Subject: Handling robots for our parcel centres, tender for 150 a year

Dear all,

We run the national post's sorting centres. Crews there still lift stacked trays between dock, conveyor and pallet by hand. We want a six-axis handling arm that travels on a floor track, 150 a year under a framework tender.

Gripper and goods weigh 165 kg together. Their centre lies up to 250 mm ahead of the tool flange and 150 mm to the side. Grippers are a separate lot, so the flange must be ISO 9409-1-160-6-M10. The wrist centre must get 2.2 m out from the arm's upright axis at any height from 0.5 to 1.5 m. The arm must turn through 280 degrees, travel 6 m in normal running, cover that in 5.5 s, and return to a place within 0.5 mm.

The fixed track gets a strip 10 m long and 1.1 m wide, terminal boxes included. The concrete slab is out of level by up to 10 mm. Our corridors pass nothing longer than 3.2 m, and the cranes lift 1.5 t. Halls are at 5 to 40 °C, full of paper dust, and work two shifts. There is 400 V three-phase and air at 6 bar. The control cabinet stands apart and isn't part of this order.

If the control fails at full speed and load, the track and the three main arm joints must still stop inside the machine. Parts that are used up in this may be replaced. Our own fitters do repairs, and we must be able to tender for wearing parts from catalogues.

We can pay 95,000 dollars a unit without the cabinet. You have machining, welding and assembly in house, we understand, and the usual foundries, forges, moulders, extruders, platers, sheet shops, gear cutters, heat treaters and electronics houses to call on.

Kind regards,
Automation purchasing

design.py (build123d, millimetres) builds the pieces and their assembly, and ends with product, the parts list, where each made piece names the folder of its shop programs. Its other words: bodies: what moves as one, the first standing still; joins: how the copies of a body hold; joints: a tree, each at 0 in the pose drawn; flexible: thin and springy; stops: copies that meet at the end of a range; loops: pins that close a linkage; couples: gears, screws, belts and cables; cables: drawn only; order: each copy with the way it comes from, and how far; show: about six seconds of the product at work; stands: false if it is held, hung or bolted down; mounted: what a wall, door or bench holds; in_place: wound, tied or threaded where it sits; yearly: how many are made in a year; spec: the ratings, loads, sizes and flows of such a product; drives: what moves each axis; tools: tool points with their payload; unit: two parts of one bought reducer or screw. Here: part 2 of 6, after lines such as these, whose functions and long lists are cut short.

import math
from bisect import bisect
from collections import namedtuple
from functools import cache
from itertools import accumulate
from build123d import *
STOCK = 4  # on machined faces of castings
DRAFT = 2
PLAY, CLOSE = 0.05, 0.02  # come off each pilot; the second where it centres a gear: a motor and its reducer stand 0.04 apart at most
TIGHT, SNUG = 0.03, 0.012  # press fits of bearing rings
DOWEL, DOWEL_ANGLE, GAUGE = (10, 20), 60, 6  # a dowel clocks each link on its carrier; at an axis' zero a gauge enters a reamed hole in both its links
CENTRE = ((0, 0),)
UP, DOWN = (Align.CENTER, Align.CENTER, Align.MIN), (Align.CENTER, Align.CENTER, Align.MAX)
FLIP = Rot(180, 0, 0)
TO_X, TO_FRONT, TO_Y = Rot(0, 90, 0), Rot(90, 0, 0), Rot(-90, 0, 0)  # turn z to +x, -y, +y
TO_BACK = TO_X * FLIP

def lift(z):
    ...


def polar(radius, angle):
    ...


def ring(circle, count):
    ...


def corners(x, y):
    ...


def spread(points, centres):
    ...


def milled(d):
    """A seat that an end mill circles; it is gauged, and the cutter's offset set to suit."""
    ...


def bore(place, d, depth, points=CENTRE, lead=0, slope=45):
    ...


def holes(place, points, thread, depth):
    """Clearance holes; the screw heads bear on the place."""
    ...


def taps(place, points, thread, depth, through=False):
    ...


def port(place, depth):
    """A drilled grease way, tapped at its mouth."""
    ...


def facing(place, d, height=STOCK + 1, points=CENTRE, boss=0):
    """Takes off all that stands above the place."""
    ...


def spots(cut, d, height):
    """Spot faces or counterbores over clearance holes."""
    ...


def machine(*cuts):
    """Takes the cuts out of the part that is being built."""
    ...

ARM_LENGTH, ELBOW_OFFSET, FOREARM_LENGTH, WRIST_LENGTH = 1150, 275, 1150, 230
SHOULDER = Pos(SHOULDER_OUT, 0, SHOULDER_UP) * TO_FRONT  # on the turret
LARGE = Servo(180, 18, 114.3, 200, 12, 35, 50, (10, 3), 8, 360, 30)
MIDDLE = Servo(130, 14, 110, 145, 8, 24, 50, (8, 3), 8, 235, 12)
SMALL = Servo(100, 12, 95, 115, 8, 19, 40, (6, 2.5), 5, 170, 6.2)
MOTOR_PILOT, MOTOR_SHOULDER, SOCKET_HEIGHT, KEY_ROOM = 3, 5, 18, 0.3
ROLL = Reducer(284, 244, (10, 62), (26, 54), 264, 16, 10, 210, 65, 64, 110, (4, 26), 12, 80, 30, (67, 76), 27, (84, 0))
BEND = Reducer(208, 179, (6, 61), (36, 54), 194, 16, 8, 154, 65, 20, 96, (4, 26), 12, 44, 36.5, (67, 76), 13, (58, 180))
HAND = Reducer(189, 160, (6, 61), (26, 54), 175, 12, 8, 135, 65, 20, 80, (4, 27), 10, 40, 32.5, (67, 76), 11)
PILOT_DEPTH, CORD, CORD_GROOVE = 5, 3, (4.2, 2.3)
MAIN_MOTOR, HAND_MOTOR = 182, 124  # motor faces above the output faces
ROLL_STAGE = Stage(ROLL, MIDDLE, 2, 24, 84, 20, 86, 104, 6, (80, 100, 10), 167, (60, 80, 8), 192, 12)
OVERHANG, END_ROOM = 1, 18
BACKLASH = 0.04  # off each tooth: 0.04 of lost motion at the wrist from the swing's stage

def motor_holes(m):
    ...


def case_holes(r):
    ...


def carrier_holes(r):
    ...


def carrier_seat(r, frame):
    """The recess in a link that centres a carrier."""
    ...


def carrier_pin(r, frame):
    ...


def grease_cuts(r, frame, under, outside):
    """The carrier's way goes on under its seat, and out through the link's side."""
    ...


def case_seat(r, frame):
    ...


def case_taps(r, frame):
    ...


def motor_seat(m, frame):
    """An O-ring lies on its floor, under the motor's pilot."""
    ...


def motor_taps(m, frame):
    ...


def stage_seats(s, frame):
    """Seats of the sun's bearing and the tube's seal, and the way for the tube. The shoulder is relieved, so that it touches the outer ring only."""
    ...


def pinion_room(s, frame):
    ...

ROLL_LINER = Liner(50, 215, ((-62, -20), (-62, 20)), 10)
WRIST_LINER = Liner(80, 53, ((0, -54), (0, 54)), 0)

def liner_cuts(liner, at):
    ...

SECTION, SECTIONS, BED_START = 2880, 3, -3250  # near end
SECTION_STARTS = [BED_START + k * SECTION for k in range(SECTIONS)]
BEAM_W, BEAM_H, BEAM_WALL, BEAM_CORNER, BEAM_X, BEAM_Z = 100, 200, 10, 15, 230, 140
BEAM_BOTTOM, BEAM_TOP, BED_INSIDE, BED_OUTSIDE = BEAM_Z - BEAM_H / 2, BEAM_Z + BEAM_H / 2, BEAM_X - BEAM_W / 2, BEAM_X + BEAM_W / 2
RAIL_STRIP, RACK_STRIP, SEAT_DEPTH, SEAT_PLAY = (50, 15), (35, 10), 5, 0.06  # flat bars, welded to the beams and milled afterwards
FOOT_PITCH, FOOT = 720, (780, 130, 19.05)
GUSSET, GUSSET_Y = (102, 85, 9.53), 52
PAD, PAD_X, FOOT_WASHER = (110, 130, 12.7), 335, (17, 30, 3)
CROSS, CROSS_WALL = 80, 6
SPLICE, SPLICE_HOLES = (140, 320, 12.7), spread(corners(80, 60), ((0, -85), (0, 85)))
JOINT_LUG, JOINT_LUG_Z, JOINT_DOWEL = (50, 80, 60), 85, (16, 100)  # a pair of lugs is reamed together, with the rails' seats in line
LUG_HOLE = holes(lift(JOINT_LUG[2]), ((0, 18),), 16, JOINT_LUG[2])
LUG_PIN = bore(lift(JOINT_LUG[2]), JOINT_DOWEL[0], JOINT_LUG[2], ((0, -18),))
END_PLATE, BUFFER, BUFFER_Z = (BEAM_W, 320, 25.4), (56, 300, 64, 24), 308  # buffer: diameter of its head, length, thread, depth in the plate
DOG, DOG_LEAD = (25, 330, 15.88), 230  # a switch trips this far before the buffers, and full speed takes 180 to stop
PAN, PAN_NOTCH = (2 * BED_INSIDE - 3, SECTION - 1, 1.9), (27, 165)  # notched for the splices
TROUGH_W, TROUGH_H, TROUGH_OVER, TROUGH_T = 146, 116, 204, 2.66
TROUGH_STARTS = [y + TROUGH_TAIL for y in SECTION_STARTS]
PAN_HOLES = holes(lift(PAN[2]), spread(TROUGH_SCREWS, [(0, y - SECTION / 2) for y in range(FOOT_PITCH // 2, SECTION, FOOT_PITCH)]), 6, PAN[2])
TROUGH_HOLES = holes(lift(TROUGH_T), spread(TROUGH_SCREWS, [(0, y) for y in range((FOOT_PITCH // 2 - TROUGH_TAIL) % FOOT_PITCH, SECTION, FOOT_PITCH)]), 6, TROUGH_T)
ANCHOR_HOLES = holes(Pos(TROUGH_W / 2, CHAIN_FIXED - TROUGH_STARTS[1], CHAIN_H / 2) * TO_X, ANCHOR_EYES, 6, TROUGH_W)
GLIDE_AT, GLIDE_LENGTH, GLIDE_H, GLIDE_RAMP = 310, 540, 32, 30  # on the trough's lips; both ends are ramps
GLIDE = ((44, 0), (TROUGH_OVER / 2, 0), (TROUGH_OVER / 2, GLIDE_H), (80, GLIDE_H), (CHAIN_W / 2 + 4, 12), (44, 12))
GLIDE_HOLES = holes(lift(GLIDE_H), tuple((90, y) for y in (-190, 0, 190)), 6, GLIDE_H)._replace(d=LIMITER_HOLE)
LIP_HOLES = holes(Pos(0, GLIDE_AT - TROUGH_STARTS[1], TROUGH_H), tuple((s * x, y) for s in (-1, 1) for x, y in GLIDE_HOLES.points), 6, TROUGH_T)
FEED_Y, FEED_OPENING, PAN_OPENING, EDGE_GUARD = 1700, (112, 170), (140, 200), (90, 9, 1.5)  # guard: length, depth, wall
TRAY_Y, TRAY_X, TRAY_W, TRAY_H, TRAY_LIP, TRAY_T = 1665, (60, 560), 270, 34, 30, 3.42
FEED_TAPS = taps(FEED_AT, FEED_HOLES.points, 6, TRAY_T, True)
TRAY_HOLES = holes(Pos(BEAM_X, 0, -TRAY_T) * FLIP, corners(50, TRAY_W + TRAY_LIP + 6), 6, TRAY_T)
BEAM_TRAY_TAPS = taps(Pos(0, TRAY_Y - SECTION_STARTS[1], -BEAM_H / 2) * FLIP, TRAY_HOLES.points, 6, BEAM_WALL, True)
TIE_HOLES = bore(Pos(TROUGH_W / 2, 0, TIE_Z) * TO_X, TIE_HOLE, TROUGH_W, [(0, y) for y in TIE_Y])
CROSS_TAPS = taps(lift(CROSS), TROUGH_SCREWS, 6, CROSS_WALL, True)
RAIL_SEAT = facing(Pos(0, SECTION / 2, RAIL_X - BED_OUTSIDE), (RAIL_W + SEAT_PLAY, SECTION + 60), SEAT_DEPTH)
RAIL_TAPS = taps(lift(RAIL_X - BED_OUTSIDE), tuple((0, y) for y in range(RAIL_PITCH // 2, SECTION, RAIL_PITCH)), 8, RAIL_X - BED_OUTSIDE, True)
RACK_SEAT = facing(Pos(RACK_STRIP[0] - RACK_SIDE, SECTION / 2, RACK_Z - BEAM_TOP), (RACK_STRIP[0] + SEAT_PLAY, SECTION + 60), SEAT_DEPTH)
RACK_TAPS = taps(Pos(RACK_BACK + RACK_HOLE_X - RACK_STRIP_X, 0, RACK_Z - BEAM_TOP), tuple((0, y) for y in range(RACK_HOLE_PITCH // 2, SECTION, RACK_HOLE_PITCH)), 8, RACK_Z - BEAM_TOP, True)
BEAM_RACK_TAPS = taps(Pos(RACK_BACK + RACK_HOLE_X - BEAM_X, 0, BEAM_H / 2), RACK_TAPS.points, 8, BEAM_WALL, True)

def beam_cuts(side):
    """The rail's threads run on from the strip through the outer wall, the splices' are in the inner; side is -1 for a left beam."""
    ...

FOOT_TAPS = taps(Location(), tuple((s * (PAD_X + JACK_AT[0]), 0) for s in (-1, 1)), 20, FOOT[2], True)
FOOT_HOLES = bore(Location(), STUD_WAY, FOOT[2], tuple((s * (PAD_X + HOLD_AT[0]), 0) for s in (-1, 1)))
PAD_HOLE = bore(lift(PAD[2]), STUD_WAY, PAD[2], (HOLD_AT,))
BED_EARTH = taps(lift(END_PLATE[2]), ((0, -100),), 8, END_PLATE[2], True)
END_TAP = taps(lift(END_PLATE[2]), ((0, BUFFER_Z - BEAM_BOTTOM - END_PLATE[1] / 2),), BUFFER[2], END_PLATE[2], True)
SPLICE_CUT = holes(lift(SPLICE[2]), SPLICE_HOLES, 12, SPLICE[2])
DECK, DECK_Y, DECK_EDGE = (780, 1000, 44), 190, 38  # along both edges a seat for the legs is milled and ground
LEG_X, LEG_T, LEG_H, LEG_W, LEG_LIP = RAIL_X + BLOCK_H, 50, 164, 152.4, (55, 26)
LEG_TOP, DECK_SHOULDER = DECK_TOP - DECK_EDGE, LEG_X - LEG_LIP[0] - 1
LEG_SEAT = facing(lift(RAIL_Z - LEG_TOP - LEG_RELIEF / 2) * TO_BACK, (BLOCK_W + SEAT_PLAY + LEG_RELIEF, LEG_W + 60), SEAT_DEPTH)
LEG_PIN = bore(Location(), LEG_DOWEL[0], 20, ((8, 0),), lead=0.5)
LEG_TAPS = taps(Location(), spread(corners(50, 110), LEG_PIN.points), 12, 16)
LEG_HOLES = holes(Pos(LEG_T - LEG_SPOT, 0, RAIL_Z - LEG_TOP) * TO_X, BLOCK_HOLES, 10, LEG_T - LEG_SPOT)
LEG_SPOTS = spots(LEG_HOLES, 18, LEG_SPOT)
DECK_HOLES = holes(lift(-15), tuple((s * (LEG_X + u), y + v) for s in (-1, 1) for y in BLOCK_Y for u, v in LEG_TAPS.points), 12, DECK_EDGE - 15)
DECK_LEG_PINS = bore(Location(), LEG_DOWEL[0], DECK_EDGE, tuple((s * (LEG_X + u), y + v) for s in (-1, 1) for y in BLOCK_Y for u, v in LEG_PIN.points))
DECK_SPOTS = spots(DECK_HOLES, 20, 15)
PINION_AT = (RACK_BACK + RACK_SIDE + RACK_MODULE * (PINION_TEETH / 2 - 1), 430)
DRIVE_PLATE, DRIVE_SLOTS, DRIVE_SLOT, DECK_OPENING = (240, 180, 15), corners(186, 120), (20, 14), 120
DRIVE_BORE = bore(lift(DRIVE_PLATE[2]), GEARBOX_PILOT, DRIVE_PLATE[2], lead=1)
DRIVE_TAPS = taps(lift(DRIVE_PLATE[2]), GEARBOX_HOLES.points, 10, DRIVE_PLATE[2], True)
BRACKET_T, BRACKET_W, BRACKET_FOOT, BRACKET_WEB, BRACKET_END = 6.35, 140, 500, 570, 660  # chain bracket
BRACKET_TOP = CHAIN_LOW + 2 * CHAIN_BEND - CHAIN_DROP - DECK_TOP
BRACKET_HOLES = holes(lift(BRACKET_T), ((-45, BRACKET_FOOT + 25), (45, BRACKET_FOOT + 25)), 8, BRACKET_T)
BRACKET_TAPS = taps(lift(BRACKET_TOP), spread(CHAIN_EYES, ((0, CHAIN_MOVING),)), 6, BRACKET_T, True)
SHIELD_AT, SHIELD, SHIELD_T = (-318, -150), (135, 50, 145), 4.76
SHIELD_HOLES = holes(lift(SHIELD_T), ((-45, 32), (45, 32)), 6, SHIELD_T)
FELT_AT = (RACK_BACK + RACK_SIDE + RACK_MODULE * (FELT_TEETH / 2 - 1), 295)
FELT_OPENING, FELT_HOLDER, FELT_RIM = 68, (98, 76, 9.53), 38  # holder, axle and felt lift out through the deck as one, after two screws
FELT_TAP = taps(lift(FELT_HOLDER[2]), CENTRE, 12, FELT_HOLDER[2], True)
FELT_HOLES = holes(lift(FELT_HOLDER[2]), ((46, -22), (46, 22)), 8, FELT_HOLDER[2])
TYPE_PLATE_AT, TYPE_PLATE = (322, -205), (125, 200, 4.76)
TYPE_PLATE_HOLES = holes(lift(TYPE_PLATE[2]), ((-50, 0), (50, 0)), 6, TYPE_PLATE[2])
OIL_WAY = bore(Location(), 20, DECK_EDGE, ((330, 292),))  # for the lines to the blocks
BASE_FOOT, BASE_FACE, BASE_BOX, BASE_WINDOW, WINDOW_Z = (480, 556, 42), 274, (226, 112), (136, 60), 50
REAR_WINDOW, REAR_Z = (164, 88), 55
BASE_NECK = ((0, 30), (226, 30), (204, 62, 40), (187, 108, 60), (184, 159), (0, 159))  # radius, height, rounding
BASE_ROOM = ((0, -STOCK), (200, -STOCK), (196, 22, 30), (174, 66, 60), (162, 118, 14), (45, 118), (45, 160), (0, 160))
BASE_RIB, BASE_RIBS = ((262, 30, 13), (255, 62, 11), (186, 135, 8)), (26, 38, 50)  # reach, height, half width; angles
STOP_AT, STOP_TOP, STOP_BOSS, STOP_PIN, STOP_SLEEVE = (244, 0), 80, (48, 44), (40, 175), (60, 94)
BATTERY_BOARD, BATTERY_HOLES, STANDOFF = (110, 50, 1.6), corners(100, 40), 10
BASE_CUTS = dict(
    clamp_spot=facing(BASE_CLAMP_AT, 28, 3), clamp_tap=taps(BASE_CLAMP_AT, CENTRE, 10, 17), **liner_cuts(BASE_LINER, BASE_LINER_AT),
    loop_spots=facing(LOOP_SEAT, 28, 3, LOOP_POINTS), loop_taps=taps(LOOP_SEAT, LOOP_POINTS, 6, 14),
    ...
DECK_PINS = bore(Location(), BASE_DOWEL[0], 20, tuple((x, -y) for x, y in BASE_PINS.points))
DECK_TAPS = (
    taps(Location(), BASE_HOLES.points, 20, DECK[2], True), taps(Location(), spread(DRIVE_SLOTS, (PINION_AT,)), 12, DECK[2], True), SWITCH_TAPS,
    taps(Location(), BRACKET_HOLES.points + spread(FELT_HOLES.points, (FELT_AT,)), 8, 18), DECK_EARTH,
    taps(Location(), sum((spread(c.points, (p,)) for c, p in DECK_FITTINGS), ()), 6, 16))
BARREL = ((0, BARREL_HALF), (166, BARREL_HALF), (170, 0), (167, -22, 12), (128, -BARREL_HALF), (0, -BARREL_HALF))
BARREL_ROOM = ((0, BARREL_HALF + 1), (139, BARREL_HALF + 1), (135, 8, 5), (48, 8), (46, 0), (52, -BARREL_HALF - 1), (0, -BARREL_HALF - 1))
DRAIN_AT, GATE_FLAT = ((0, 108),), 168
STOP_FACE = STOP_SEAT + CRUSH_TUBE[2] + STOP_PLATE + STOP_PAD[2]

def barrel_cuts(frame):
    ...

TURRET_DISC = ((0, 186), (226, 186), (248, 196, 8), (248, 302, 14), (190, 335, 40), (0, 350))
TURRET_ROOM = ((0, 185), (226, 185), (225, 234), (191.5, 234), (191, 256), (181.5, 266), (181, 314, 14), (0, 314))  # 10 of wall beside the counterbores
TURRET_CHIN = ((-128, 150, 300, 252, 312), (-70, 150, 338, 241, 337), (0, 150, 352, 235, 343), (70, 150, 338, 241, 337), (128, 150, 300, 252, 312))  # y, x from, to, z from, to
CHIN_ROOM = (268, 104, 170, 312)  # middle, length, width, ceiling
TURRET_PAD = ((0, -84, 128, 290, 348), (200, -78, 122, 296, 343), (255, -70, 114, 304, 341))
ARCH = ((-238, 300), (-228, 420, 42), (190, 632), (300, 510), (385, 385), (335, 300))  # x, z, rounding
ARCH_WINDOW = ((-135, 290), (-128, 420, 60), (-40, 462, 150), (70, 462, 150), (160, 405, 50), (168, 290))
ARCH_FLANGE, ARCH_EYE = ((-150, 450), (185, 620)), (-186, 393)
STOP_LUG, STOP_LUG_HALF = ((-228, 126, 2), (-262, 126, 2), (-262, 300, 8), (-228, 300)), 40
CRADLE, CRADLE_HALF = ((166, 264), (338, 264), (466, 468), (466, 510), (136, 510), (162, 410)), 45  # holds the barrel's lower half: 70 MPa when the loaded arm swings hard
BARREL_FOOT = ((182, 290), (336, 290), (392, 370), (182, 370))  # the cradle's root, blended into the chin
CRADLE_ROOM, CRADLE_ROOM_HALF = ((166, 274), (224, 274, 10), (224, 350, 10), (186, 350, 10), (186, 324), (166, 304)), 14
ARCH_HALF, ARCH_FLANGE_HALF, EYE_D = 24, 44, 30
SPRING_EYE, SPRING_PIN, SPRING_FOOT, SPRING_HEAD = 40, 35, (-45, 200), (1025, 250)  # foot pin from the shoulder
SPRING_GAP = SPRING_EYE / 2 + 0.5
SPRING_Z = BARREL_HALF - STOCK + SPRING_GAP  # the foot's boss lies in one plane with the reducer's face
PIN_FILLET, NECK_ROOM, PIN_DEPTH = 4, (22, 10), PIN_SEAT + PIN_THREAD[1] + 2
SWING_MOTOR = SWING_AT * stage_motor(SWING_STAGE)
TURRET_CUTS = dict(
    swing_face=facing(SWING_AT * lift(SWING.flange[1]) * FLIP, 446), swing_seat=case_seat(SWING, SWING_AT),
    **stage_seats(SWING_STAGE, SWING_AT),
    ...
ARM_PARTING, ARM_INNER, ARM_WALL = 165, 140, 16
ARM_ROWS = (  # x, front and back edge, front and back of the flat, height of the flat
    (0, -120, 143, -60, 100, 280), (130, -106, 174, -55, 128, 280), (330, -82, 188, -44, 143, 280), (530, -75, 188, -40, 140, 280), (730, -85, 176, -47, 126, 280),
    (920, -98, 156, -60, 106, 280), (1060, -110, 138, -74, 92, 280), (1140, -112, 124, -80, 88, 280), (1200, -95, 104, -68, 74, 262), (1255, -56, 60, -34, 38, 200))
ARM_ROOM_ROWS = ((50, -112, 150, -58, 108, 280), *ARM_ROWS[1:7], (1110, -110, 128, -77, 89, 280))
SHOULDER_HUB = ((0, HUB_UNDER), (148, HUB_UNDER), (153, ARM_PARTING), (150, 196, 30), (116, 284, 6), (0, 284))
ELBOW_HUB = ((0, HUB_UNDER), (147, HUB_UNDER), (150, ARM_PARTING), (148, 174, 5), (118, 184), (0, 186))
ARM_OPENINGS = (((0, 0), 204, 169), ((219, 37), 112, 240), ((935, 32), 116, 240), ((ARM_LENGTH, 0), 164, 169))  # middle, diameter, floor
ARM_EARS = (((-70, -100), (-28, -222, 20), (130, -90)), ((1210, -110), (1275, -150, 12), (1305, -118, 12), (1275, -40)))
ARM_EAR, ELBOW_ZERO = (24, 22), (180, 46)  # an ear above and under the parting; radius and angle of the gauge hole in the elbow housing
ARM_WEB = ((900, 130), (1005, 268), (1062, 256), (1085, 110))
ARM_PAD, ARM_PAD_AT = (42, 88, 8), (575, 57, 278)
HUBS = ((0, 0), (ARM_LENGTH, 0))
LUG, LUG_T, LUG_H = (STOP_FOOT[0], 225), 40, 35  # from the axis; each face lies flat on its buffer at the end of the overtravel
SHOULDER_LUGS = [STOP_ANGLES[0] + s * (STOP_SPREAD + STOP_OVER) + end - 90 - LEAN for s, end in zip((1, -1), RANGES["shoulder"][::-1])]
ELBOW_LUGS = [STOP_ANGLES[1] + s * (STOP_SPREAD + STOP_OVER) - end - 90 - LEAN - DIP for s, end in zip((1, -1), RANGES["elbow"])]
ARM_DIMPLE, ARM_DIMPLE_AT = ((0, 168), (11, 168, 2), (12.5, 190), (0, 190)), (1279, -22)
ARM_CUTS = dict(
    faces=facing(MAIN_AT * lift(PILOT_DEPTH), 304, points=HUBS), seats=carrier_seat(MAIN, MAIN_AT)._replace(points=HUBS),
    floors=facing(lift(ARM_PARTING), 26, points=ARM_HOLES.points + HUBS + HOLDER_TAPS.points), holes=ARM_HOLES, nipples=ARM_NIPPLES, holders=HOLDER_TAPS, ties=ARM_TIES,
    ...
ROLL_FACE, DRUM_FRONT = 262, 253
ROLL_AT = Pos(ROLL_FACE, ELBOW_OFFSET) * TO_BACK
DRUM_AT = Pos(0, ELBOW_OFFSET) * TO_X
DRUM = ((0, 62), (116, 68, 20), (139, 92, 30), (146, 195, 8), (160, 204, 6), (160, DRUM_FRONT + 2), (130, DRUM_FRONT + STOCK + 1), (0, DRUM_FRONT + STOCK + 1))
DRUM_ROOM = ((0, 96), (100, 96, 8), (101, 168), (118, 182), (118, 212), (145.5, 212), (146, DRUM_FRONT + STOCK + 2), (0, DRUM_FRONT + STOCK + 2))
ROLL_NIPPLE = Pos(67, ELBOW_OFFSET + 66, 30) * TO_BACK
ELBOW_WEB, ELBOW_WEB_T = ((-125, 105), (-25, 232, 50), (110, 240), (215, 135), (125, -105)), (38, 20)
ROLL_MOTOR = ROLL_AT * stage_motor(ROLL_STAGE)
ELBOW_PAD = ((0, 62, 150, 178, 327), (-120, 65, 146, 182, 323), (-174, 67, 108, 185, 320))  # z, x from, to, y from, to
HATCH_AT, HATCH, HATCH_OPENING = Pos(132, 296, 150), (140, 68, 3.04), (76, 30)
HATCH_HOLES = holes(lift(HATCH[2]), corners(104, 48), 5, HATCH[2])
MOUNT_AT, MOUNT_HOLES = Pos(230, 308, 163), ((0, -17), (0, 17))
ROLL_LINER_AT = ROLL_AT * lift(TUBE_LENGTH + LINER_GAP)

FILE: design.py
ELBOW_CUTS = dict(
    **barrel_cuts(Location()), **liner_cuts(ROLL_LINER, ROLL_LINER_AT), gate=facing(TO_BACK * lift(GATE_FLAT), 64, 8), front=facing(DRUM_AT * lift(DRUM_FRONT), 330, 6),
    roll_face=facing(ROLL_AT * lift(ROLL.flange[1]) * FLIP, ROLL.od + 4), roll_seat=case_seat(ROLL, ROLL_AT), roll_taps=case_taps(ROLL, ROLL_AT),
    **stage_seats(ROLL_STAGE, ROLL_AT),
    pad=facing(ROLL_MOTOR * Pos(8, 0), (150, 140), 10), pinion_room=pinion_room(ROLL_STAGE, ROLL_AT),
    pad_seat=motor_seat(MIDDLE, ROLL_MOTOR), pad_taps=motor_taps(MIDDLE, ROLL_MOTOR)._replace(depth=15),
    hatch_face=facing(HATCH_AT, (146, 90), 11), hatch=bore(HATCH_AT, HATCH_OPENING, 58), hatch_taps=taps(HATCH_AT, HATCH_HOLES.points, 5, 12),
    mount_face=facing(MOUNT_AT, (60, 90)), mount_taps=taps(MOUNT_AT, MOUNT_HOLES, 10, 29, True),
    nipple_spot=facing(ROLL_NIPPLE, 24, 6), nipple_tap=taps(ROLL_NIPPLE, CENTRE, 10, 29, True),
    zero=bore(lift(ELBOW_WEB_T[0]), GAUGE, 12, (polar(*ELBOW_ZERO),)), roll_zero=bore(Pos(235, ELBOW_OFFSET + DRUM[5][0]) * TO_Y, GAUGE, 9))
BOX, BOX_T, BOX_BOTTOM, BOX_X, BOX_BACK = (280, 138, 81), 1.52, 458, 158, 72
BOX_AT = Pos(BOX_X, BOX_BOTTOM + BOX[1] / 2, BOX_BACK)
SHELF_T, SHELF_X, SHELF_RELIEF = 6.35, (25, 352), 7
SHELF_SIDE = ((208, BOX_BOTTOM), (208, 275), (255, 275), (SHELF_X[1], 358), (SHELF_X[1], BOX_BOTTOM))
SHELF_HOLES = holes(MOUNT_AT * lift(SHELF_T), MOUNT_HOLES, 10, SHELF_T)
BOX_FLOOR = Pos(0, -BOX[1] / 2, 52) * TO_FRONT  # the wall that lies on the shelf, seen from outside
# Under the shelf the power and the signal lead end in a distribution housing, each through its own gland; the four motor leads leave its back through theirs
INLET_X, INLET, INLET_SHIFT, INLET_WALL, INLET_SCREWS = -40, (168, 70, 50), (-9, -11), 3, ((-80, 16), (62, -38))
POWER_GLAND, SIGNAL_GLAND = 40, 25  # threads: they clamp 19 to 28, and 10 to 17
GLANDS = {POWER_GLAND: Pos(-58, -4, INLET[2]) * Rot(0, 0, -35), SIGNAL_GLAND: Pos(0, 5, INLET[2]) * Rot(0, 0, -60)}
OUTLETS = [(d, Pos(x, INLET_SHIFT[1] - INLET[1] / 2, 19) * TO_FRONT) for d, x in ((16, 46), (12, 4), (10, -34), (10, -70))]  # elbow, roll, bend, twist
HOSE_ELBOWS, HOSE_ELBOW = [(d, Pos(x, INLET_SHIFT[1] + INLET[1] / 2, 24)) for d, x in ((12, -28), (8, -76))], (12, 26)  # air in and out; stand-off, length
FLOOR_SCREWS, FLOOR_BOLT, FLOOR_WAY = spread(INLET_SCREWS, ((INLET_X, 0),)), ((105, 0),), 30
SHELF_UNDER = BOX_AT * BOX_FLOOR * lift(SHELF_T)
SHELF_TAP = taps(SHELF_UNDER, FLOOR_BOLT, 6, SHELF_T, True)
BOX_END = Pos(-BOX[0] / 2, 0, 44) * TO_BACK
VALVE_SCREWS, VALVE_WAY = ((0, -35), (0, 35)), 8
POSTS, POST, PANE_T, FRAME_T, FRAME_RIM = corners(BOX[0] - 20, BOX[1] - 20), 80, 3, 1.52, 13
TOOL_BOARD, TOOL_BOARD_HOLES = (120, 70, 1.6), corners(110, 60)
SUPPLY_PLUG, VALVE_PLUG, BOARD_TOP = (INLET_X, -24), (INLET_X, 24), BOX_T + STANDOFF + TOOL_BOARD[2]

# ---------------------------------------------------------------- forearm, fork, wrist

FORK_REAR = -390  # the joint between forearm and fork
FOREARM_FRONT = FOREARM_LENGTH + FORK_REAR
FOREARM_ROWS = (  # x, y from, to, z from, to, fullness
    (ROLL_FACE - PILOT_DEPTH - STOCK, -140, 140, -139, 139, 2), (285, -134, 136, -134, 134, 2), (380, -102, 118, -108, 110, 2.2), (490, -96, 104, -98, 102, 2.5),
    (590, -98, 112, -102, 116, 3), (690, -108, 118, -114, 134, 3.8), (FOREARM_FRONT + STOCK, -114, 118, -120, 142, 4))
FOREARM_ROOM_ROWS = ((290, -116, 118, -116, 116, 2), (380, -88, 104, -94, 96, 2.2), (490, -83, 91, -85, 89, 2.5), (590, -85, 99, -89, 103, 3), (728, -97, 105, -104, 125, 3.8))
FOREARM_WAY, FORK_SPIGOT, FORK_PIN = 78, 156, 100
WINDOW_AT, WINDOW = (692, 18), (122, 92)
WINDOW_TAPS = taps(Pos(640, 64, 121), CENTRE, 6, 19, True), taps(Pos(744, -28, 140), CENTRE, 6, 12)
LIFT_EYE, LIFT_EAR = (608, 133), ((535, 102), (610, 166, 26), (680, 108))
FOREARM_REAR_AT, FOREARM_FRONT_AT = Pos(ROLL_FACE, 0) * TO_BACK, Pos(FOREARM_FRONT, 0) * TO_X
FOREARM_HOLES = holes(Pos(ROLL_FACE + 24, 0) * TO_X, carrier_holes(ROLL), 12, 24)
FORK_BOLTS = tuple((u, v) for u in (-45, 0, 45) for v in (-90, 90))
FOREARM_CUTS = dict(
    rear=facing(FOREARM_REAR_AT * lift(PILOT_DEPTH), 290), seat=carrier_seat(ROLL, FOREARM_REAR_AT), spots=facing(FOREARM_HOLES.place, 136), holes=FOREARM_HOLES,
    front=facing(FOREARM_FRONT_AT, 330), pilot=bore(FOREARM_FRONT_AT, milled(FORK_SPIGOT), 33, lead=1), taps=taps(FOREARM_FRONT_AT, FORK_BOLTS, 12, 32, True),
    dowel=carrier_pin(ROLL, FOREARM_REAR_AT), fork_dowel=bore(lift(FORK_PIN) * FOREARM_FRONT_AT, DOWEL[0], DOWEL[1] / 2 + 1, lead=0.5),
    **grease_cuts(ROLL, FOREARM_REAR_AT, 13, 137), zero=bore(Pos(272, 138) * TO_Y, GAUGE, 12), window_tap=WINDOW_TAPS[0], other_window_tap=WINDOW_TAPS[1])

BELT_PITCH, BELT_W, PULLEY_TEETH, BELT_SPAN, BELT_Z = 5, 25, (32, 48), 289.72, 199  # HTD 5M, 780 long
FORK_NEAR, FORK_FAR, FORK_GAP, THROAT = 152, -126, (-100, 98), -190  # the cast cheeks stand 3.5 or more clear of the wrist
COVER_R, COVER_RIM, COVER_H, COVER_WALL, COVER_STOCK = (92, 117), (13, 7), 70, 4.5, 3  # small and large end; rim width and thickness
FORK_ROWS = ((FORK_REAR - 9, -114, 118, -120, 142, 4), (-300, -114, 118, -121, 144, 4.4), (THROAT, -112, 114, -121, 144, 4.4), (-50, -92, 92, -116, 138, 4))
FORK_ROOM_ROWS = ((FORK_REAR + 28, -102, 105, -106, 128, 4), (-280, -102, 104, -106, 128, 4.2), (THROAT - 14, -101, 102, -106, 128, 4.4))
FORK_WAY, MOTOR_OPENING, CABLE_OPENING = 120, (Pos(-BELT_SPAN + 12, 0), (130, 104)), (Pos(-270, 0), 70)
BEND_AT, BEND_ZERO = lift(78), ((87, 0),)
BEND_MOTOR = Pos(-BELT_SPAN, 0, FORK_NEAR)
COVER_POINTS = (*spread((polar(COVER_R[0] - 6, 135), polar(COVER_R[0] - 6, -135)), ((-BELT_SPAN, 0),)), (-150, 98.5), (-150, -98.5), polar(COVER_R[1] - 6, 45), polar(COVER_R[1] - 6, -45))
COVER_HOLES = holes(lift(COVER_RIM[1] - 2), COVER_POINTS, 5, COVER_RIM[1] - 2)
COVER_CUTS = dict(rim=facing(Pos(-135, 0) * FLIP, (520, 250), 6), spots=spots(COVER_HOLES, 10, 3), holes=COVER_HOLES)
MOTOR_PLATE, MOTOR_SLOTS, MOTOR_SLOT, PLATE_WASHER = (138, 7.94), corners(28, 118), (10.6, 6.6), (6.4, 12, 1.6)
MOTOR_PLATE_BORE = bore(lift(MOTOR_PLATE[1]), SMALL.pilot, MOTOR_PLATE[1])
MOTOR_PLATE_TAPS = taps(lift(MOTOR_PLATE[1]), motor_holes(SMALL), SMALL.screw, MOTOR_PLATE[1], True)
FORK_HOLES = holes(Pos(FORK_REAR + 25, 0) * TO_X, FORK_BOLTS, 12, 25)
LINK_WASHER, KEY_WAY = (13, 24, 2.5), 26  # 300 HV; 55 kN a screw press the aluminium with 180 MPa, and either joint holds 4800 N m or more
TRUNNION_BEARING, TRUNNION_PILOT, TRUNNION_FLANGE, TRUNNION_BORE = (100, 125, 13), 128, (160, 8), 80
TRUNNION_HOLES = holes(lift(TRUNNION_FLANGE[1]), ring(144, 6), 6, TRUNNION_FLANGE[1])
FORK_FAR_AT, CHEEK_SEAT = lift(FORK_FAR) * FLIP, BEND_AT * lift(BEND.flange[0])
TWIN_CLAMP_AT, CHEEK_CLAMP_AT, WRIST_LINER_AT = Pos(-330, 0, -104), Pos(-195, 0) * FORK_FAR_AT, lift(TRUNNION_FLANGE[1])
TRUNNION_TAPS = liner_cuts(WRIST_LINER, WRIST_LINER_AT)["liner_taps"]
FORK_CUTS = dict(
    twin_tap=taps(TWIN_CLAMP_AT * lift(FORK_FAR - TWIN_CLAMP_AT.position.Z) * FLIP, CENTRE, 6, TWIN_CLAMP_AT.position.Z - FORK_FAR, True), clamp_tap=taps(CHEEK_CLAMP_AT, CENTRE, 6, 11),
    spigot_end=facing(Pos(FORK_REAR - 5, 0) * TO_BACK, 330), rear=facing(Pos(FORK_REAR, 0) * TO_BACK, 330, 5, boss=FORK_SPIGOT - PLAY),
    key_ways=spots(FORK_HOLES, KEY_WAY, THROAT - FORK_REAR - 25), holes=FORK_HOLES,
    dowel=bore(Pos(FORK_REAR, 0, FORK_PIN) * TO_BACK, DOWEL[0], DOWEL[1] / 2 + 1, lead=0.5), zero=bore(FORK_FAR_AT, GAUGE, FORK_GAP[0] - FORK_FAR, BEND_ZERO),
    near=facing(Pos(-135, 0, FORK_NEAR), (520, 250)), far=facing(Pos(-135, 0) * FORK_FAR_AT, (520, 250)),
    pocket=bore(lift(FORK_NEAR), BEND.od + 3, FORK_NEAR - CHEEK_SEAT.position.Z), case_seat=bore(CHEEK_SEAT, milled(BEND.pilot), 17, lead=1),
    case_taps=taps(CHEEK_SEAT, case_holes(BEND), 8, 16, True), plate_taps=taps(BEND_MOTOR, MOTOR_SLOTS, 6, 15),
    near_taps=taps(lift(FORK_NEAR), COVER_POINTS, 5, 14), far_taps=taps(FORK_FAR_AT, COVER_POINTS, 5, 14),
    trunnion_seat=bore(FORK_FAR_AT, milled(TRUNNION_PILOT), 31, lead=1), trunnion_taps=taps(FORK_FAR_AT, TRUNNION_HOLES.points, 6, 15))
INPUT_BEARING, INPUT_AT, INPUT_FLANGE, INPUT_END, INPUT_TIP, INPUT_KEY = (20, 42, 16), 83, 11, 126, 15, (5, 2)  # in the reducer's frame
INPUT_SEAL, CIRCLIP, CIRCLIP_AT = (25, 32, 4), (44.5, 1.75, 1.85), INPUT_AT + INPUT_BEARING[2]  # DIN 472: groove, thickness, the groove's width
CIRCLIP_GROOVE = facing(lift(CIRCLIP_AT), CIRCLIP[0], CIRCLIP[2])
GEAR_ROOF, INPUT_TOP, INPUT_LEAD = 78, 86, (0.9, 2.5)  # a cone of 20 degrees opens the seal's lip
INPUT_NIPPLE = taps(lift(INPUT_TOP), ((62, 0),), 10, INPUT_TOP - GEAR_ROOF, True)  # under the belt's cover

FLANGE_T, ADAPTER_TOP, ADAPTER_PILOT, TILT_FAR = 22, 86, 140, -96
TWIST_AT = Pos(WRIST_LENGTH - FLANGE_T, 0) * TO_BACK
TILT_FRONT = TWIST_AT * lift(ADAPTER_TOP) * FLIP
TILT_HUB = ((0, TILT_FAR - STOCK), (92, TILT_FAR - STOCK), (105, -80, 20), (108, 0), (105, 76, 8), (94, 87), (0, 87))
TILT_NOSE = ((0, 40), (74, 40), (80, 88), (94.5, 99, 4), (94.5, 124), (66, 127), (0, 127))
TILT_ROOM, TILT_MOUTH = ((0, -76), (96, -76, 10), (96, 56, 10), (0, 56)), (132, 70)
TILT_GRIP = 14  # the screws' heads are sunk until they stand 2 clear of the twist motor
TILT_HOLES = holes(BEND_AT * lift(-TILT_GRIP) * FLIP, carrier_holes(BEND), BEND.out_screw, TILT_GRIP)
TILT_CLAMP_AT = Pos(-66, 34, TILT_ROOM[0][1]) * Rot(0, 0, -90)
TILT_CUTS = dict(
    clamp_tap=taps(TILT_CLAMP_AT * lift(TILT_FAR - TILT_ROOM[0][1]) * FLIP, CENTRE, 6, TILT_ROOM[0][1] - TILT_FAR, True),
    near=facing(BEND_AT * lift(PILOT_DEPTH), 198, 12), seat=carrier_seat(BEND, BEND_AT), far=facing(lift(TILT_FAR) * FLIP, 198),
    way=bore(lift(TILT_FAR) * FLIP, 118, 21), bearing_seat=bore(lift(TILT_FAR) * FLIP, TRUNNION_BEARING[1] - TIGHT, TRUNNION_BEARING[2], lead=0.5),
    spots=spots(TILT_HOLES, 20, 9), holes=TILT_HOLES,
    dowel=carrier_pin(BEND, BEND_AT), **grease_cuts(BEND, BEND_AT, 11, 106), zero=bore(lift(TILT_FAR) * FLIP, GAUGE, 10, BEND_ZERO),
    front=facing(TILT_FRONT, 198, 6), pilot=bore(TILT_FRONT, milled(ADAPTER_PILOT), 55, lead=1), taps=taps(TILT_FRONT, case_holes(HAND), 8, 14))
FLANGE_D, FLANGE_DISC, FLANGE_HUB, FLANGE_PILOT = 200, 13, 146, (100, 6)  # ISO 9409-1-160-6-M10
FLANGE_TAPS = taps(lift(FLANGE_T), ring(160, 6), 10, FLANGE_DISC, True)
FLANGE_PIN = bore(lift(FLANGE_T), 10, FLANGE_DISC, ((80, 0),))
FLANGE_HOLES = holes(lift(6), carrier_holes(HAND), 10, 6)
FLANGE_SPOTS = spots(FLANGE_HOLES, 17, 10)
INPUT_HOLES = holes(lift(BEND.flange[1] + INPUT_FLANGE), case_holes(BEND), 8, INPUT_FLANGE)
ADAPTER_HOLES = holes(lift(ADAPTER_TOP), case_holes(HAND), 8, ADAPTER_TOP - HAND.flange[1])
ADAPTER_TAPS = motor_taps(SMALL, lift(HAND_MOTOR))
ADAPTER_PORT = port(Pos(HAND.od / 2, 0, 72) * TO_X, 22)  # the grease leaves by a plug in the carrier's middle
ADAPTER_ZERO = bore(Pos(0, HAND.od / 2, 72) * TO_Y, GAUGE, 10)
FLANGE_ZERO = bore(Pos(0, -FLANGE_D / 2, FLANGE_T - FLANGE_DISC / 2) * TO_FRONT, GAUGE, 10)
FLANGE_DOWEL = carrier_pin(HAND, FLIP)


# ---------------------------------------------------------------- shapes that many pieces use

def outline(points, plane=Plane.XY):
    """A polygon; a third number rounds its corner."""
    flat = [p[:2] for p in points]
    area = sum(a[0] * b[1] - a[1] * b[0] for a, b in zip(flat, flat[1:] + flat[:1]))
    with BuildSketch(plane) as sketch:
        Polygon(*flat[::1 if area > 0 else -1], align=None)
        for x, y, radius in (p for p in points if len(p) > 2):
            fillet(sketch.vertices().sort_by_distance((x, y, 0))[0], radius)
    return sketch.sketch


def turned(profile, place=Location(), mode=Mode.ADD):
    """Revolves (radius, height) about the z of the place."""
    revolve(outline(profile, Plane(place * TO_FRONT)), Axis.Z.located(place), mode=mode)


def disc(d, z0, z1, mode=Mode.ADD, points=CENTRE):
    with Locations(*((x, y, z0) for x, y in points)):
        Cylinder(d / 2, z1 - z0, align=UP, mode=mode)


def block(x, y, z0, z1, corner=0, at=(0, 0), mode=Mode.ADD, taper=0):
    with BuildSketch(Plane.XY.offset(z0)) as plan:
        with Locations(at):
            RectangleRounded(x, y, corner) if corner else Rectangle(x, y)
    extrude(plan.sketch, z1 - z0, mode=mode, taper=taper)


def pad(x, y, z0, z1, corner, edge):
    """A drafted block of a casting, its upper edge rounded."""
    with BuildPart() as part:
        block(x, y, z0, z1, corner, taper=DRAFT)
        fillet(part.edges().group_by(Axis.Z)[-1], edge)
    add(part.part)


def hexagon(across, z0, z1, mode=Mode.ADD):
    with BuildSketch(Plane.XY.offset(z0)) as plan:
        RegularPolygon(across / 2, 6, major_radius=False)
    extrude(plan.sketch, z1 - z0, mode=mode)


def web(sketch, above, below, edge=0):
    """A wall of a casting that lies in the parting plane, drafted both ways, its edges rounded."""
    with BuildPart() as wall:
        extrude(sketch, above, taper=DRAFT)
        extrude(-sketch.face(), below, taper=DRAFT)
        if edge:
            fillet(wall.faces().filter_by(Plane(sketch.face())).edges(), edge)
    add(wall.part)


def blend(radius):
    """Rounds the corner in which the last feature meets the casting."""
    fillet(edges(Select.NEW), radius)


def keyed_bore(d, key, z0, z1):
    disc(d, z0, z1, Mode.SUBTRACT)
    reach = d / 2 + key[1] + KEY_ROOM
    block(reach, key[0], z0, z1, at=(reach / 2, 0), mode=Mode.SUBTRACT)


def shaft_key(d, key, z0, z1):
    """The DIN 6885 A key that a shaft is sold with."""
    with BuildSketch(Plane.YZ.offset(d / 2 - key[1])) as plan:
        with Locations((0, (z0 + z1) / 2)):
            SlotOverall(z1 - z0, key[0] - 0.03, rotation=90)
    extrude(plan.sketch, 2 * key[1])

def teeth(module, count, z):
    """Involute teeth, 20 degrees, one of them on +x."""
    pitch, pressure = module * count / 2, math.radians(20)
    base, root, tip = pitch * math.cos(pressure), pitch - 1.25 * module, pitch + module

    def flank(radius, k, side):
        roll = math.acos(min(base / radius, 1))
        half = (math.pi * module / 2 - BACKLASH) / (2 * pitch) + math.tan(pressure) - pressure - math.tan(roll) + roll
        return (*polar(radius, 360 * k / count + side * math.degrees(half)), z)

    start, edges = max(base, root), []
    for k in range(count):
        for side in (-1, 1):
            edges.append(Edge.make_three_point_arc(*(flank(r, k, side) for r in (start, (start + tip) / 2, tip))))
            if start > root:
                edges.append(Edge.make_line(flank(root, k, side), flank(start, k, side)))
        edges += [Edge.make_line(flank(tip, k, -1), flank(tip, k, 1)), Edge.make_line(flank(root, k, 1), flank(root, k + 1, -1))]
    return Face(Wire(edges))


def folded(path, t, plane):
    """The section of a sheet with square bends, inside radius 1.25 t; the path is its middle line."""
    ways = [(Vector(b) - Vector(a)).normalized() for a, b in zip(path, path[1:])]
    sides = []
    for side in (1, -1):
        shifts = [Vector(-w.Y, w.X) * side * t / 2 for w in ways]
        bends = [(*tuple(Vector(p) + a + b)[:2], t * (1.75 - side * u.cross(v).Z / 2)) for p, a, b, u, v in zip(path[1:], shifts, shifts[1:], ways, ways[1:])]
        sides += [tuple(Vector(path[0]) + shifts[0])[:2], *bends, tuple(Vector(path[-1]) + shifts[-1])[:2]][::side]
    return outline(sides, plane)


def full_section(x, y0, y1, z0, z1, n):
    """An outline across x between an ellipse (n = 2) and a square, widest at z = 0 and drafted from there."""
    y, half, edges = (y0 + y1) / 2, (y1 - y0) / 2, []
    for high in (z1, z0):
        lean = math.tan(math.radians(DRAFT)) * abs(high)
        turns = [k * math.pi / 400 for k in range(401)]
        rise = [abs(math.sin(t)) ** (2 / n) if 0 < k < 400 else 0 for k, t in enumerate(turns)]
        fine = [Vector(x, y + (half - lean * r) * math.copysign(abs(math.cos(t)) ** (2 / n), math.cos(t)), high * r) for t, r in zip(turns, rise)]
        run = [0, *accumulate((b - a).length for a, b in zip(fine, fine[1:]))]
        marks = [(bisect(run, s := run[-1] * k / 12) - 1, s) for k in range(1, 12)]
        points = [fine[0], *(fine[i] + (fine[i + 1] - fine[i]) * ((s - run[i]) / (run[i + 1] - run[i])) for i, s in marks), fine[-1]]
        ways = [Vector(0, -lean, way * high).normalized() * (run[-1] / 12) for way in (1, -1)]
        edges.append(Edge.make_spline(points, ways, parameters=list(range(13)), scale=False))
    return Wire(edges)


@cache
def flowing(rows):
    return Solid.make_loft([full_section(*row) for row in rows])


def lofted_pad(rows, plane, corner, ruled=True):
    """Rounded rectangles (offset, from, to, from, to) on planes parallel to the given one."""
    loft([outline(((a, c, corner), (b, c, corner), (b, d, corner), (a, d, corner)), plane.offset(h)).face() for h, a, b, c, d in rows], ruled=ruled)


def oval(grow, z):
    """The outline round both pulleys of the wrist."""
    small, large = (r + grow for r in COVER_R)
    angle = 90 + math.degrees(math.asin((large - small) / BELT_SPAN))
    (a, b), (c, d) = polar(small, angle), polar(large, angle)
    with BuildSketch(Plane.XY.offset(z)) as sketch:
        with BuildLine():
            ThreePointArc((c, -d), (large, 0), (c, d))
            Line((c, d), (a - BELT_SPAN, b))
            ThreePointArc((a - BELT_SPAN, b), (-small - BELT_SPAN, 0), (a - BELT_SPAN, -b))
            Line((a - BELT_SPAN, -b), (c, -d))
        make_face()
    return sketch.sketch.face()


def plate(size, corner, *cuts):
    with BuildPart() as part:
        block(size[0], size[1], 0, size[2], corner)
        machine(*cuts)
    return part.part


# ---------------------------------------------------------------- pieces of the track

def beam(*cuts):
    with BuildPart() as part:
        with BuildSketch(Plane.XZ):
            RectangleRounded(BEAM_W, BEAM_H, BEAM_CORNER)
            RectangleRounded(BEAM_W - 2 * BEAM_WALL, BEAM_H - 2 * BEAM_WALL, BEAM_CORNER - BEAM_WALL, mode=Mode.SUBTRACT)
        extrude(amount=-SECTION)
        machine(*cuts)
    return part.part


def make_left_beam():
    return beam(*beam_cuts(-1))


def make_right_beam():
    return beam(*beam_cuts(1), BEAM_RACK_TAPS, BEAM_TRAY_TAPS)


def strip(size, *cuts):
    with BuildPart() as part:
        block(size[0], SECTION, 0, size[1], at=(0, SECTION / 2))
        machine(*cuts)
    return part.part


def make_rail_strip():
    return strip(RAIL_STRIP, RAIL_SEAT, RAIL_TAPS)


def make_rack_strip():
    return strip(RACK_STRIP, RACK_SEAT, RACK_TAPS)


def make_joint_lug():
    return plate(JOINT_LUG, 0, LUG_HOLE, LUG_PIN)


def make_cross_tube():
    with BuildPart() as part:
        with BuildSketch(Plane.YZ):
            with Locations((0, CROSS / 2)):
                RectangleRounded(CROSS, CROSS, 1.5 * CROSS_WALL)
                RectangleRounded(CROSS - 2 * CROSS_WALL, CROSS - 2 * CROSS_WALL, CROSS_WALL / 2, mode=Mode.SUBTRACT)
        extrude(amount=BED_INSIDE, both=True)
        machine(CROSS_TAPS)
    return part.part


def make_foot_plate():
    with BuildPart() as part:
        block(FOOT[0], FOOT[1], -FOOT[2], 0, 6)
        machine(FOOT_TAPS, FOOT_HOLES)
    return part.part


def make_gusset():
    length, height, t = GUSSET
    with BuildPart() as part:
        extrude(outline(((0, 0), (length, 0), (length, 10), (10, height), (0, height))), t)
    return part.part


def make_floor_pad():
    return plate(PAD, 6, PAD_HOLE)


def make_splice_plate():
    return plate(SPLICE, 10, SPLICE_CUT)


def make_end_plate():
    return plate(END_PLATE, BEAM_CORNER, END_TAP, BED_EARTH)


def make_switch_dog():
    return plate(DOG, 4)


def make_bed_pan():
    with BuildPart() as part:
        with BuildSketch():
            Rectangle(*PAN[:2])
            with Locations(*corners(*PAN[:2])):
                RectangleRounded(2 * PAN_NOTCH[0], 2 * PAN_NOTCH[1], 5, mode=Mode.SUBTRACT)
        extrude(amount=PAN[2])
        machine(PAN_HOLES)
    return part.part


def make_middle_pan():
    with BuildPart() as part:
        add(make_bed_pan())
        machine(bore(Pos(0, FEED_Y - SECTION_STARTS[1] - SECTION / 2, PAN[2]), PAN_OPENING, PAN[2]))
    return part.part


def make_trough():
    wall, low, high = (TROUGH_W - TROUGH_T) / 2, TROUGH_T / 2, TROUGH_H - TROUGH_T / 2
    with BuildPart() as part:
        extrude(folded(((-TROUGH_OVER / 2, high), (-wall, high), (-wall, low), (wall, low), (wall, high), (TROUGH_OVER / 2, high)), TROUGH_T, Plane.XZ), -SECTION)
        machine(TROUGH_HOLES, TIE_HOLES)
    return part.part


def make_middle_trough():
    with BuildPart() as part:
        add(make_trough())
        machine(ANCHOR_HOLES, LIP_HOLES, bore(Pos(0, FEED_Y - TROUGH_STARTS[1], TROUGH_T), FEED_OPENING, TROUGH_T))
    return part.part


def make_glide_bar():
    end, ramp = GLIDE_LENGTH / 2, GLIDE_H / math.tan(math.radians(GLIDE_RAMP))
    with BuildPart() as part:
        extrude(outline(GLIDE, Plane.XZ), end, both=True)
        extrude(outline(((-end, 0), (end, 0), (end - ramp, GLIDE_H), (ramp - end, GLIDE_H)), Plane.YZ), TROUGH_OVER, mode=Mode.INTERSECT)
        machine(GLIDE_HOLES)
    return part.part


def make_feed_tray():
    """z = 0 under the beam."""
    wall, edge, low, high = (TRAY_W - TRAY_T) / 2, TRAY_W / 2 + TRAY_LIP, TRAY_T / 2 - TRAY_H, -TRAY_T / 2
    with BuildPart() as part:
        extrude(folded(((-edge, high), (-wall, high), (-wall, low), (wall, low), (wall, high), (edge, high)), TRAY_T, Plane.YZ.offset(TRAY_X[0])), TRAY_X[1] - TRAY_X[0])
        machine(TRAY_HOLES, FEED_TAPS)
    return part.part


def deck_outline():
    with BuildSketch() as sketch:
        with Locations((0, DECK_Y)):
            RectangleRounded(*DECK[:2], 8)
        with Locations(PINION_AT):
            Circle(DECK_OPENING / 2, mode=Mode.SUBTRACT)
        with Locations(FELT_AT):
            Circle(FELT_OPENING / 2, mode=Mode.SUBTRACT)
    return sketch.sketch


def make_deck():
    with BuildPart() as part:
        extrude(deck_outline(), -DECK[2])
        chamfer(part.edges().group_by(Axis.Z)[-1], 1)  # its other edges, and those of pans and troughs, are brushed round before painting
        for side in (-1, 1):
            block(DECK[0] / 2 - DECK_SHOULDER, DECK[1], -DECK[2], -DECK_EDGE, at=(side * (DECK[0] / 2 + DECK_SHOULDER) / 2, DECK_Y), mode=Mode.SUBTRACT)
        machine(DECK_HOLES, DECK_SPOTS, DECK_PINS, DECK_LEG_PINS, OIL_WAY, *DECK_TAPS)
    return part.part


def make_felt_holder():
    with BuildPart() as part:
        block(*FELT_HOLDER[:2], 0, FELT_HOLDER[2], 12, at=(FELT_HOLDER[0] / 2 - FELT_RIM, 0))
        machine(FELT_TAP, FELT_HOLES)
    return part.part


def leg_outline(stock=0):
    (lip, thick), inner = LEG_LIP, -SEAT_DEPTH - stock
    return ((-lip, stock), (LEG_T, stock), (LEG_T, -LEG_H, 5), (inner, -LEG_H), (inner, -thick - 14), (4, -thick - 14, 4), (4, -thick, 6), (-lip, -thick))


def make_carriage_leg():
    with BuildPart() as part:
        extrude(outline(leg_outline(), Plane.XZ), LEG_W / 2, both=True)
        machine(LEG_SEAT, LEG_TAPS, LEG_PIN, LEG_HOLES, LEG_SPOTS)
    return part.part


def drive_plate_outline():
    with BuildSketch() as sketch:
        RectangleRounded(*DRIVE_PLATE[:2], 10)
        with Locations(*DRIVE_SLOTS):  # the slots set the pinion's backlash
            SlotOverall(*DRIVE_SLOT, mode=Mode.SUBTRACT)
    return sketch.sketch


def make_drive_plate():
    with BuildPart() as part:
        extrude(drive_plate_outline(), DRIVE_PLATE[2])
        machine(DRIVE_BORE, DRIVE_TAPS)
    return part.part


def make_chain_bracket():
    low, high = BRACKET_T / 2, BRACKET_TOP - BRACKET_T / 2
    with BuildPart() as part:
        extrude(folded(((BRACKET_FOOT, low), (BRACKET_WEB, low), (BRACKET_WEB, high), (BRACKET_END, high)), BRACKET_T, Plane.YZ), BRACKET_W / 2, both=True)
        machine(BRACKET_HOLES, BRACKET_TAPS)
    return part.part


def make_deck_shield():
    with BuildPart() as part:
        extrude(folded(((SHIELD[1], SHIELD_T / 2), (0, SHIELD_T / 2), (0, SHIELD[2])), SHIELD_T, Plane.YZ), SHIELD[0] / 2, both=True)
        machine(SHIELD_HOLES)
    return part.part


def make_type_plate():
    return plate(TYPE_PLATE, 8, TYPE_PLATE_HOLES)


# ---------------------------------------------------------------- castings of the arm

@cache
def base_outside():
    with BuildPart() as part:
        pad(BASE_FOOT[0], BASE_FOOT[1], -STOCK, BASE_FOOT[2], 70, 5)
        turned(BASE_NECK)
        blend(14)
        pad(BASE_BOX[0], BASE_FOOT[1] + 3.5, -STOCK, BASE_BOX[1], 20, 7)  # housings of the battery and the sockets
        blend(10)
        for angle in (turn + side * a for a in BASE_RIBS for side in (-1, 1) for turn in (0, 180)):
            rib = [outline(((170, -w, 3), (r, -w, w - 2), (r, w, w - 2), (170, w, 3)), Plane(Rot(0, 0, angle) * lift(z))).face() for r, z, w in BASE_RIB]
            loft(rib, ruled=True)
        with Locations((*STOP_AT, -STOCK)):
            Cone(*STOP_BOSS, STOP_TOP + 2 * STOCK, align=UP)
        block(60, 80, 30, STOP_TOP - 3, at=(STOP_AT[0] - 36, 0), taper=DRAFT)
    return part.part


@cache
def base_room():
    with BuildPart() as part:
        turned(BASE_ROOM)
        for window, z, side in ((BASE_WINDOW, WINDOW_Z, 1), (REAR_WINDOW, REAR_Z, -1)):
            with BuildSketch(Plane.XZ):
                with Locations((0, z)):
                    RectangleRounded(*window, 8)
            extrude(amount=side * (BASE_FOOT[1] / 2 + 10))
        disc(STOP_PIN[0] - 2 * STOCK, -STOCK, STOP_TOP + 10, points=(STOP_AT,))
    return part.part


def casting(outside, room, cuts):
    with BuildPart() as part:
        add(outside)
        add(room, mode=Mode.SUBTRACT)
        machine(*cuts.values())
    return part.part


def make_base():
    return casting(base_outside(), base_room(), BASE_CUTS)


@cache
def turret_outside():
    with BuildPart() as part:
        lofted_pad(TURRET_CHIN, Plane.XZ, 16)
        web(outline(BARREL_FOOT, Plane.XZ), CRADLE_HALF - 0.5, CRADLE_HALF - 0.5)
        blend(8)
        web(outline(CRADLE, Plane.XZ), CRADLE_HALF, CRADLE_HALF, 10)
        turned(TURRET_DISC)
        lofted_pad([(-y, *rest) for y, *rest in TURRET_PAD], Plane.XZ, 3)  # under the swing motor
        with BuildSketch(Plane.XZ) as arch:  # the arch braces the barrel, and ends in a lifting eye
            add(outline(ARCH))
            add(outline(ARCH_WINDOW), mode=Mode.SUBTRACT)
        web(arch.sketch, ARCH_HALF, ARCH_HALF, 7)
        with BuildSketch(Plane.XZ) as flange:
            SlotCenterPoint((Vector(ARCH_FLANGE[0]) + Vector(ARCH_FLANGE[1])) / 2, ARCH_FLANGE[1], 24)
        web(flange.sketch, ARCH_FLANGE_HALF, ARCH_FLANGE_HALF, 6)
        turned(((0, -26), (EYE_D / 2 + 5, -26), (EYE_D / 2, 0), (EYE_D / 2 + 5, 26), (0, 26)), TO_FRONT * Pos(*ARCH_EYE), Mode.SUBTRACT)
        web(outline(STOP_LUG, Plane.XZ), STOP_LUG_HALF, STOP_LUG_HALF)  # meets the buffer on the base just past the end of the swing
        x, z = SPRING_FOOT
        web(outline(((x - 66, 112), (x - 27, z + 14), (x + 27, z + 14), (x + 100, 145)), Plane(SHOULDER)), 28, 18, 6)
        top, back = SPRING_Z - SPRING_GAP + STOCK, SPRING_Z - SPRING_GAP - PIN_DEPTH
        turned(((0, back), (32, back), (35, 0), (32, top), (0, top)), SHOULDER * Pos(x, z))
        turned(BARREL, SHOULDER)
        turned(BARREL_ROOM, SHOULDER, Mode.SUBTRACT)
    return part.part


@cache
def turret_room():
    with BuildPart() as part:
        block(*CHIN_ROOM[1:3], 200, CHIN_ROOM[3], 20, at=(CHIN_ROOM[0], 0))
        disc(2 * TURRET_DISC[2][0] + 2, 200, CHIN_ROOM[3], Mode.SUBTRACT)
        turned(TURRET_ROOM)
        web(outline(CRADLE_ROOM, Plane.XZ), CRADLE_ROOM_HALF, CRADLE_ROOM_HALF)
        x, y, z = SWING_MOTOR.position
        disc(TURRET_CUTS["pinion_room"].d + 3, z - LARGE.reach - END_ROOM, TURRET_ROOM[-1][1], points=((x, y),))
    return part.part


def make_turret():
    return casting(turret_outside(), turret_room(), TURRET_CUTS)


def arm_section(x, front, back, flat_front, flat_back, top, wall=0):
    """Eight-sided, widest at the parting, with a flat outer face between two slopes. The room's slopes follow the skin's, also over the thick floor near the hubs."""
    floor = ARM_INNER + wall + (16 if wall and not 200 < x < ARM_LENGTH - 200 else 0)
    waist, rise = max(ARM_PARTING, floor + 12), top - ARM_PARTING
    front, back, top = front + wall, back - wall, top - wall
    front_knee, back_knee = (ARM_PARTING + share * rise - wall / 4 for share in (0.45, 0.25))
    front_lean, back_lean = (4 * (waist - ARM_PARTING) / (knee - ARM_PARTING) for knee in (front_knee, back_knee))
    return outline(((front + 10, floor, 8), (back - 10, floor, 8), (back - back_lean, waist), (back - 4, back_knee, 0.25 * rise - wall), (flat_back - 0.6 * wall, top, 0.14 * rise),
                    (flat_front + 0.6 * wall, top, 0.14 * rise), (front + 4, front_knee, 0.25 * rise - wall), (front + front_lean, waist)), Plane.YZ.offset(x)).face()


def lug_edge(hub, angle, side, back=0):
    """The edge of a lug that meets a buffer, or the one behind it."""
    return [tuple((Pos(*hub) * Rot(0, 0, angle) * Pos(u, side * (STOP_FACE + back))).position)[:2] for u in LUG]


@cache
def arm_outside():
    with BuildPart() as part:
        loft([arm_section(*row) for row in ARM_ROWS])
        turned(SHOULDER_HUB)
        turned(ELBOW_HUB, Pos(ARM_LENGTH, 0))
        for ear in ARM_EARS:
            web(outline(ear, Plane.XY.offset(ARM_PARTING)), *ARM_EAR, 7)
        web(outline(ARM_WEB, Plane.XY.offset(ARM_PARTING)), 14, 18, 7)
        low = SPRING_Z + SPRING_GAP - STOCK
        turned(((0, low), (32, low), (42, ARM_PARTING), (39, 192, 10), (0, 192)), Pos(*SPRING_HEAD))  # the gas spring's boss, and its rib
        loft([outline(((x - w, 170), (x + w, 170), (x + w - 6, z, 8), (x - w + 6, z, 8)), Plane.XZ.offset(-y)).face() for x, y, z, w in ((SPRING_HEAD[0], SPRING_HEAD[1] - 20, 188, 16), (1000, 110, 240, 18))])
        blend(4)
        block(*ARM_PAD[:2], ARM_PAD_AT[2], ARM_PAD_AT[2] + ARM_PAD[2], 5, at=ARM_PAD_AT[:2], taper=15)
        lugs = [(lug_edge(HUBS[0], a, s), lug_edge(HUBS[0], a, s, LUG_T)) for a, s in zip(SHOULDER_LUGS, (1, -1))]
        for first, second in (*lugs, [lug_edge(HUBS[1], a, s) for a, s in zip(ELBOW_LUGS, (1, -1))]):
            extrude(-outline([(*p, 4) for p in first + second[::-1]], Plane.XY.offset(ARM_INNER + 1)).face(), LUG_H + 1, taper=DRAFT)
            blend(4)
        turned(ARM_DIMPLE, Pos(*ARM_DIMPLE_AT), Mode.SUBTRACT)
    return part.part


@cache
def arm_room():
    with BuildPart() as part:
        loft([arm_section(*row, wall=ARM_WALL) for row in ARM_ROOM_ROWS])
        for point, d, floor in ARM_OPENINGS:
            disc(d, floor, 290, points=(point,))
    return part.part


def make_lower_arm():
    return casting(arm_outside(), arm_room(), ARM_CUTS)


@cache
def elbow_outside():
    with BuildPart() as part:
        turned(DRUM, DRUM_AT)
        web(outline(ELBOW_WEB), *ELBOW_WEB_T, 12)
        lofted_pad(ELBOW_PAD, Plane.XY, 3)  # under the roll motor
        for place, x, y in ((HATCH_AT, HATCH[0] + 6, HATCH[1] + 12), (MOUNT_AT, 48, 78)):
            block(x, y, 0, place.position.Z + STOCK, 12, at=tuple(place.position)[:2], taper=DRAFT)
        turned(BARREL)
        turned(BARREL_ROOM, mode=Mode.SUBTRACT)
    return part.part


@cache
def elbow_room():
    with BuildPart() as part:
        turned(DRUM_ROOM, DRUM_AT)
    return part.part


def make_elbow_housing():
    return casting(elbow_outside(), elbow_room(), ELBOW_CUTS)

@cache
def forearm_outside():
    with BuildPart() as part:
        add(flowing(FOREARM_ROWS))
        web(outline(LIFT_EAR), 11, 11)
        blend(10)
        turned(((0, -24), (11.5, -24), (10, 0), (11.5, 24), (0, 24)), Pos(*LIFT_EYE), Mode.SUBTRACT)
    return part.part


@cache
def forearm_room():
    with BuildPart() as part:
        add(flowing(FOREARM_ROOM_ROWS))
        turned(((0, 245), (FOREARM_WAY / 2, 245), (FOREARM_WAY / 2, 700), (FORK_SPIGOT / 2 - STOCK, 700), (FORK_SPIGOT / 2 - STOCK, 775), (0, 775)), TO_X)
        with BuildSketch(Plane.XY.offset(90)):  # the wrist's leads are fed through by hand at this window
            with Locations(WINDOW_AT):
                SlotOverall(*WINDOW)
        extrude(amount=60)
    return part.part


def make_forearm():
    return casting(forearm_outside(), forearm_room(), FOREARM_CUTS)


@cache
def fork_outside():
    with BuildPart() as part:
        loft([oval(0, FORK_FAR - STOCK), oval(4, 0), oval(0, FORK_NEAR + STOCK)], ruled=True)
        add(flowing(FORK_ROWS))
        blend(10)
    return part.part


@cache
def fork_room():
    with BuildPart() as part:
        block(320, 260, *FORK_GAP, at=(THROAT + 160, 0))  # between the cheeks
        fillet(part.edges().filter_by(Axis.Y).group_by(Axis.X)[0], 14)
        disc(BEND.pilot - 2 * STOCK, 0, FORK_NEAR + 10)
        disc(BEND.od + 3 - 2 * STOCK, CHEEK_SEAT.position.Z + STOCK, FORK_NEAR + 10)
        disc(TRUNNION_PILOT - 2 * STOCK, FORK_FAR - 10, 0)
        add(flowing(FORK_ROOM_ROWS))
        turned(((0, FORK_REAR - 20), (FORK_WAY / 2, FORK_REAR - 20), (FORK_WAY / 2, FORK_REAR + 40), (0, FORK_REAR + 40)), TO_X)
        block(*MOTOR_OPENING[1], 100, FORK_NEAR + 10, 8, at=tuple(MOTOR_OPENING[0].position)[:2])
        disc(20, FORK_FAR, TWIN_CLAMP_AT.position.Z, Mode.SUBTRACT, (tuple(TWIN_CLAMP_AT.position)[:2],))  # the clamp's boss
        disc(CABLE_OPENING[1], FORK_FAR - 10, -80, points=(tuple(CABLE_OPENING[0].position)[:2],))
    return part.part


def make_wrist_fork():
    return casting(fork_outside(), fork_room(), FORK_CUTS)


def cover_dome(inset, z0, z1, edge):
    with BuildPart() as part:
        extrude(oval(-inset, z0), z1 - z0, taper=5)
        fillet(part.edges().group_by(Axis.Z)[-1], edge)
    return part.part


@cache
def cover_outside():
    with BuildPart() as part:
        extrude(oval(0, -COVER_STOCK), COVER_RIM[1] + COVER_STOCK, taper=DRAFT)
        add(cover_dome(COVER_RIM[0], 1, COVER_H, 34))
    return part.part
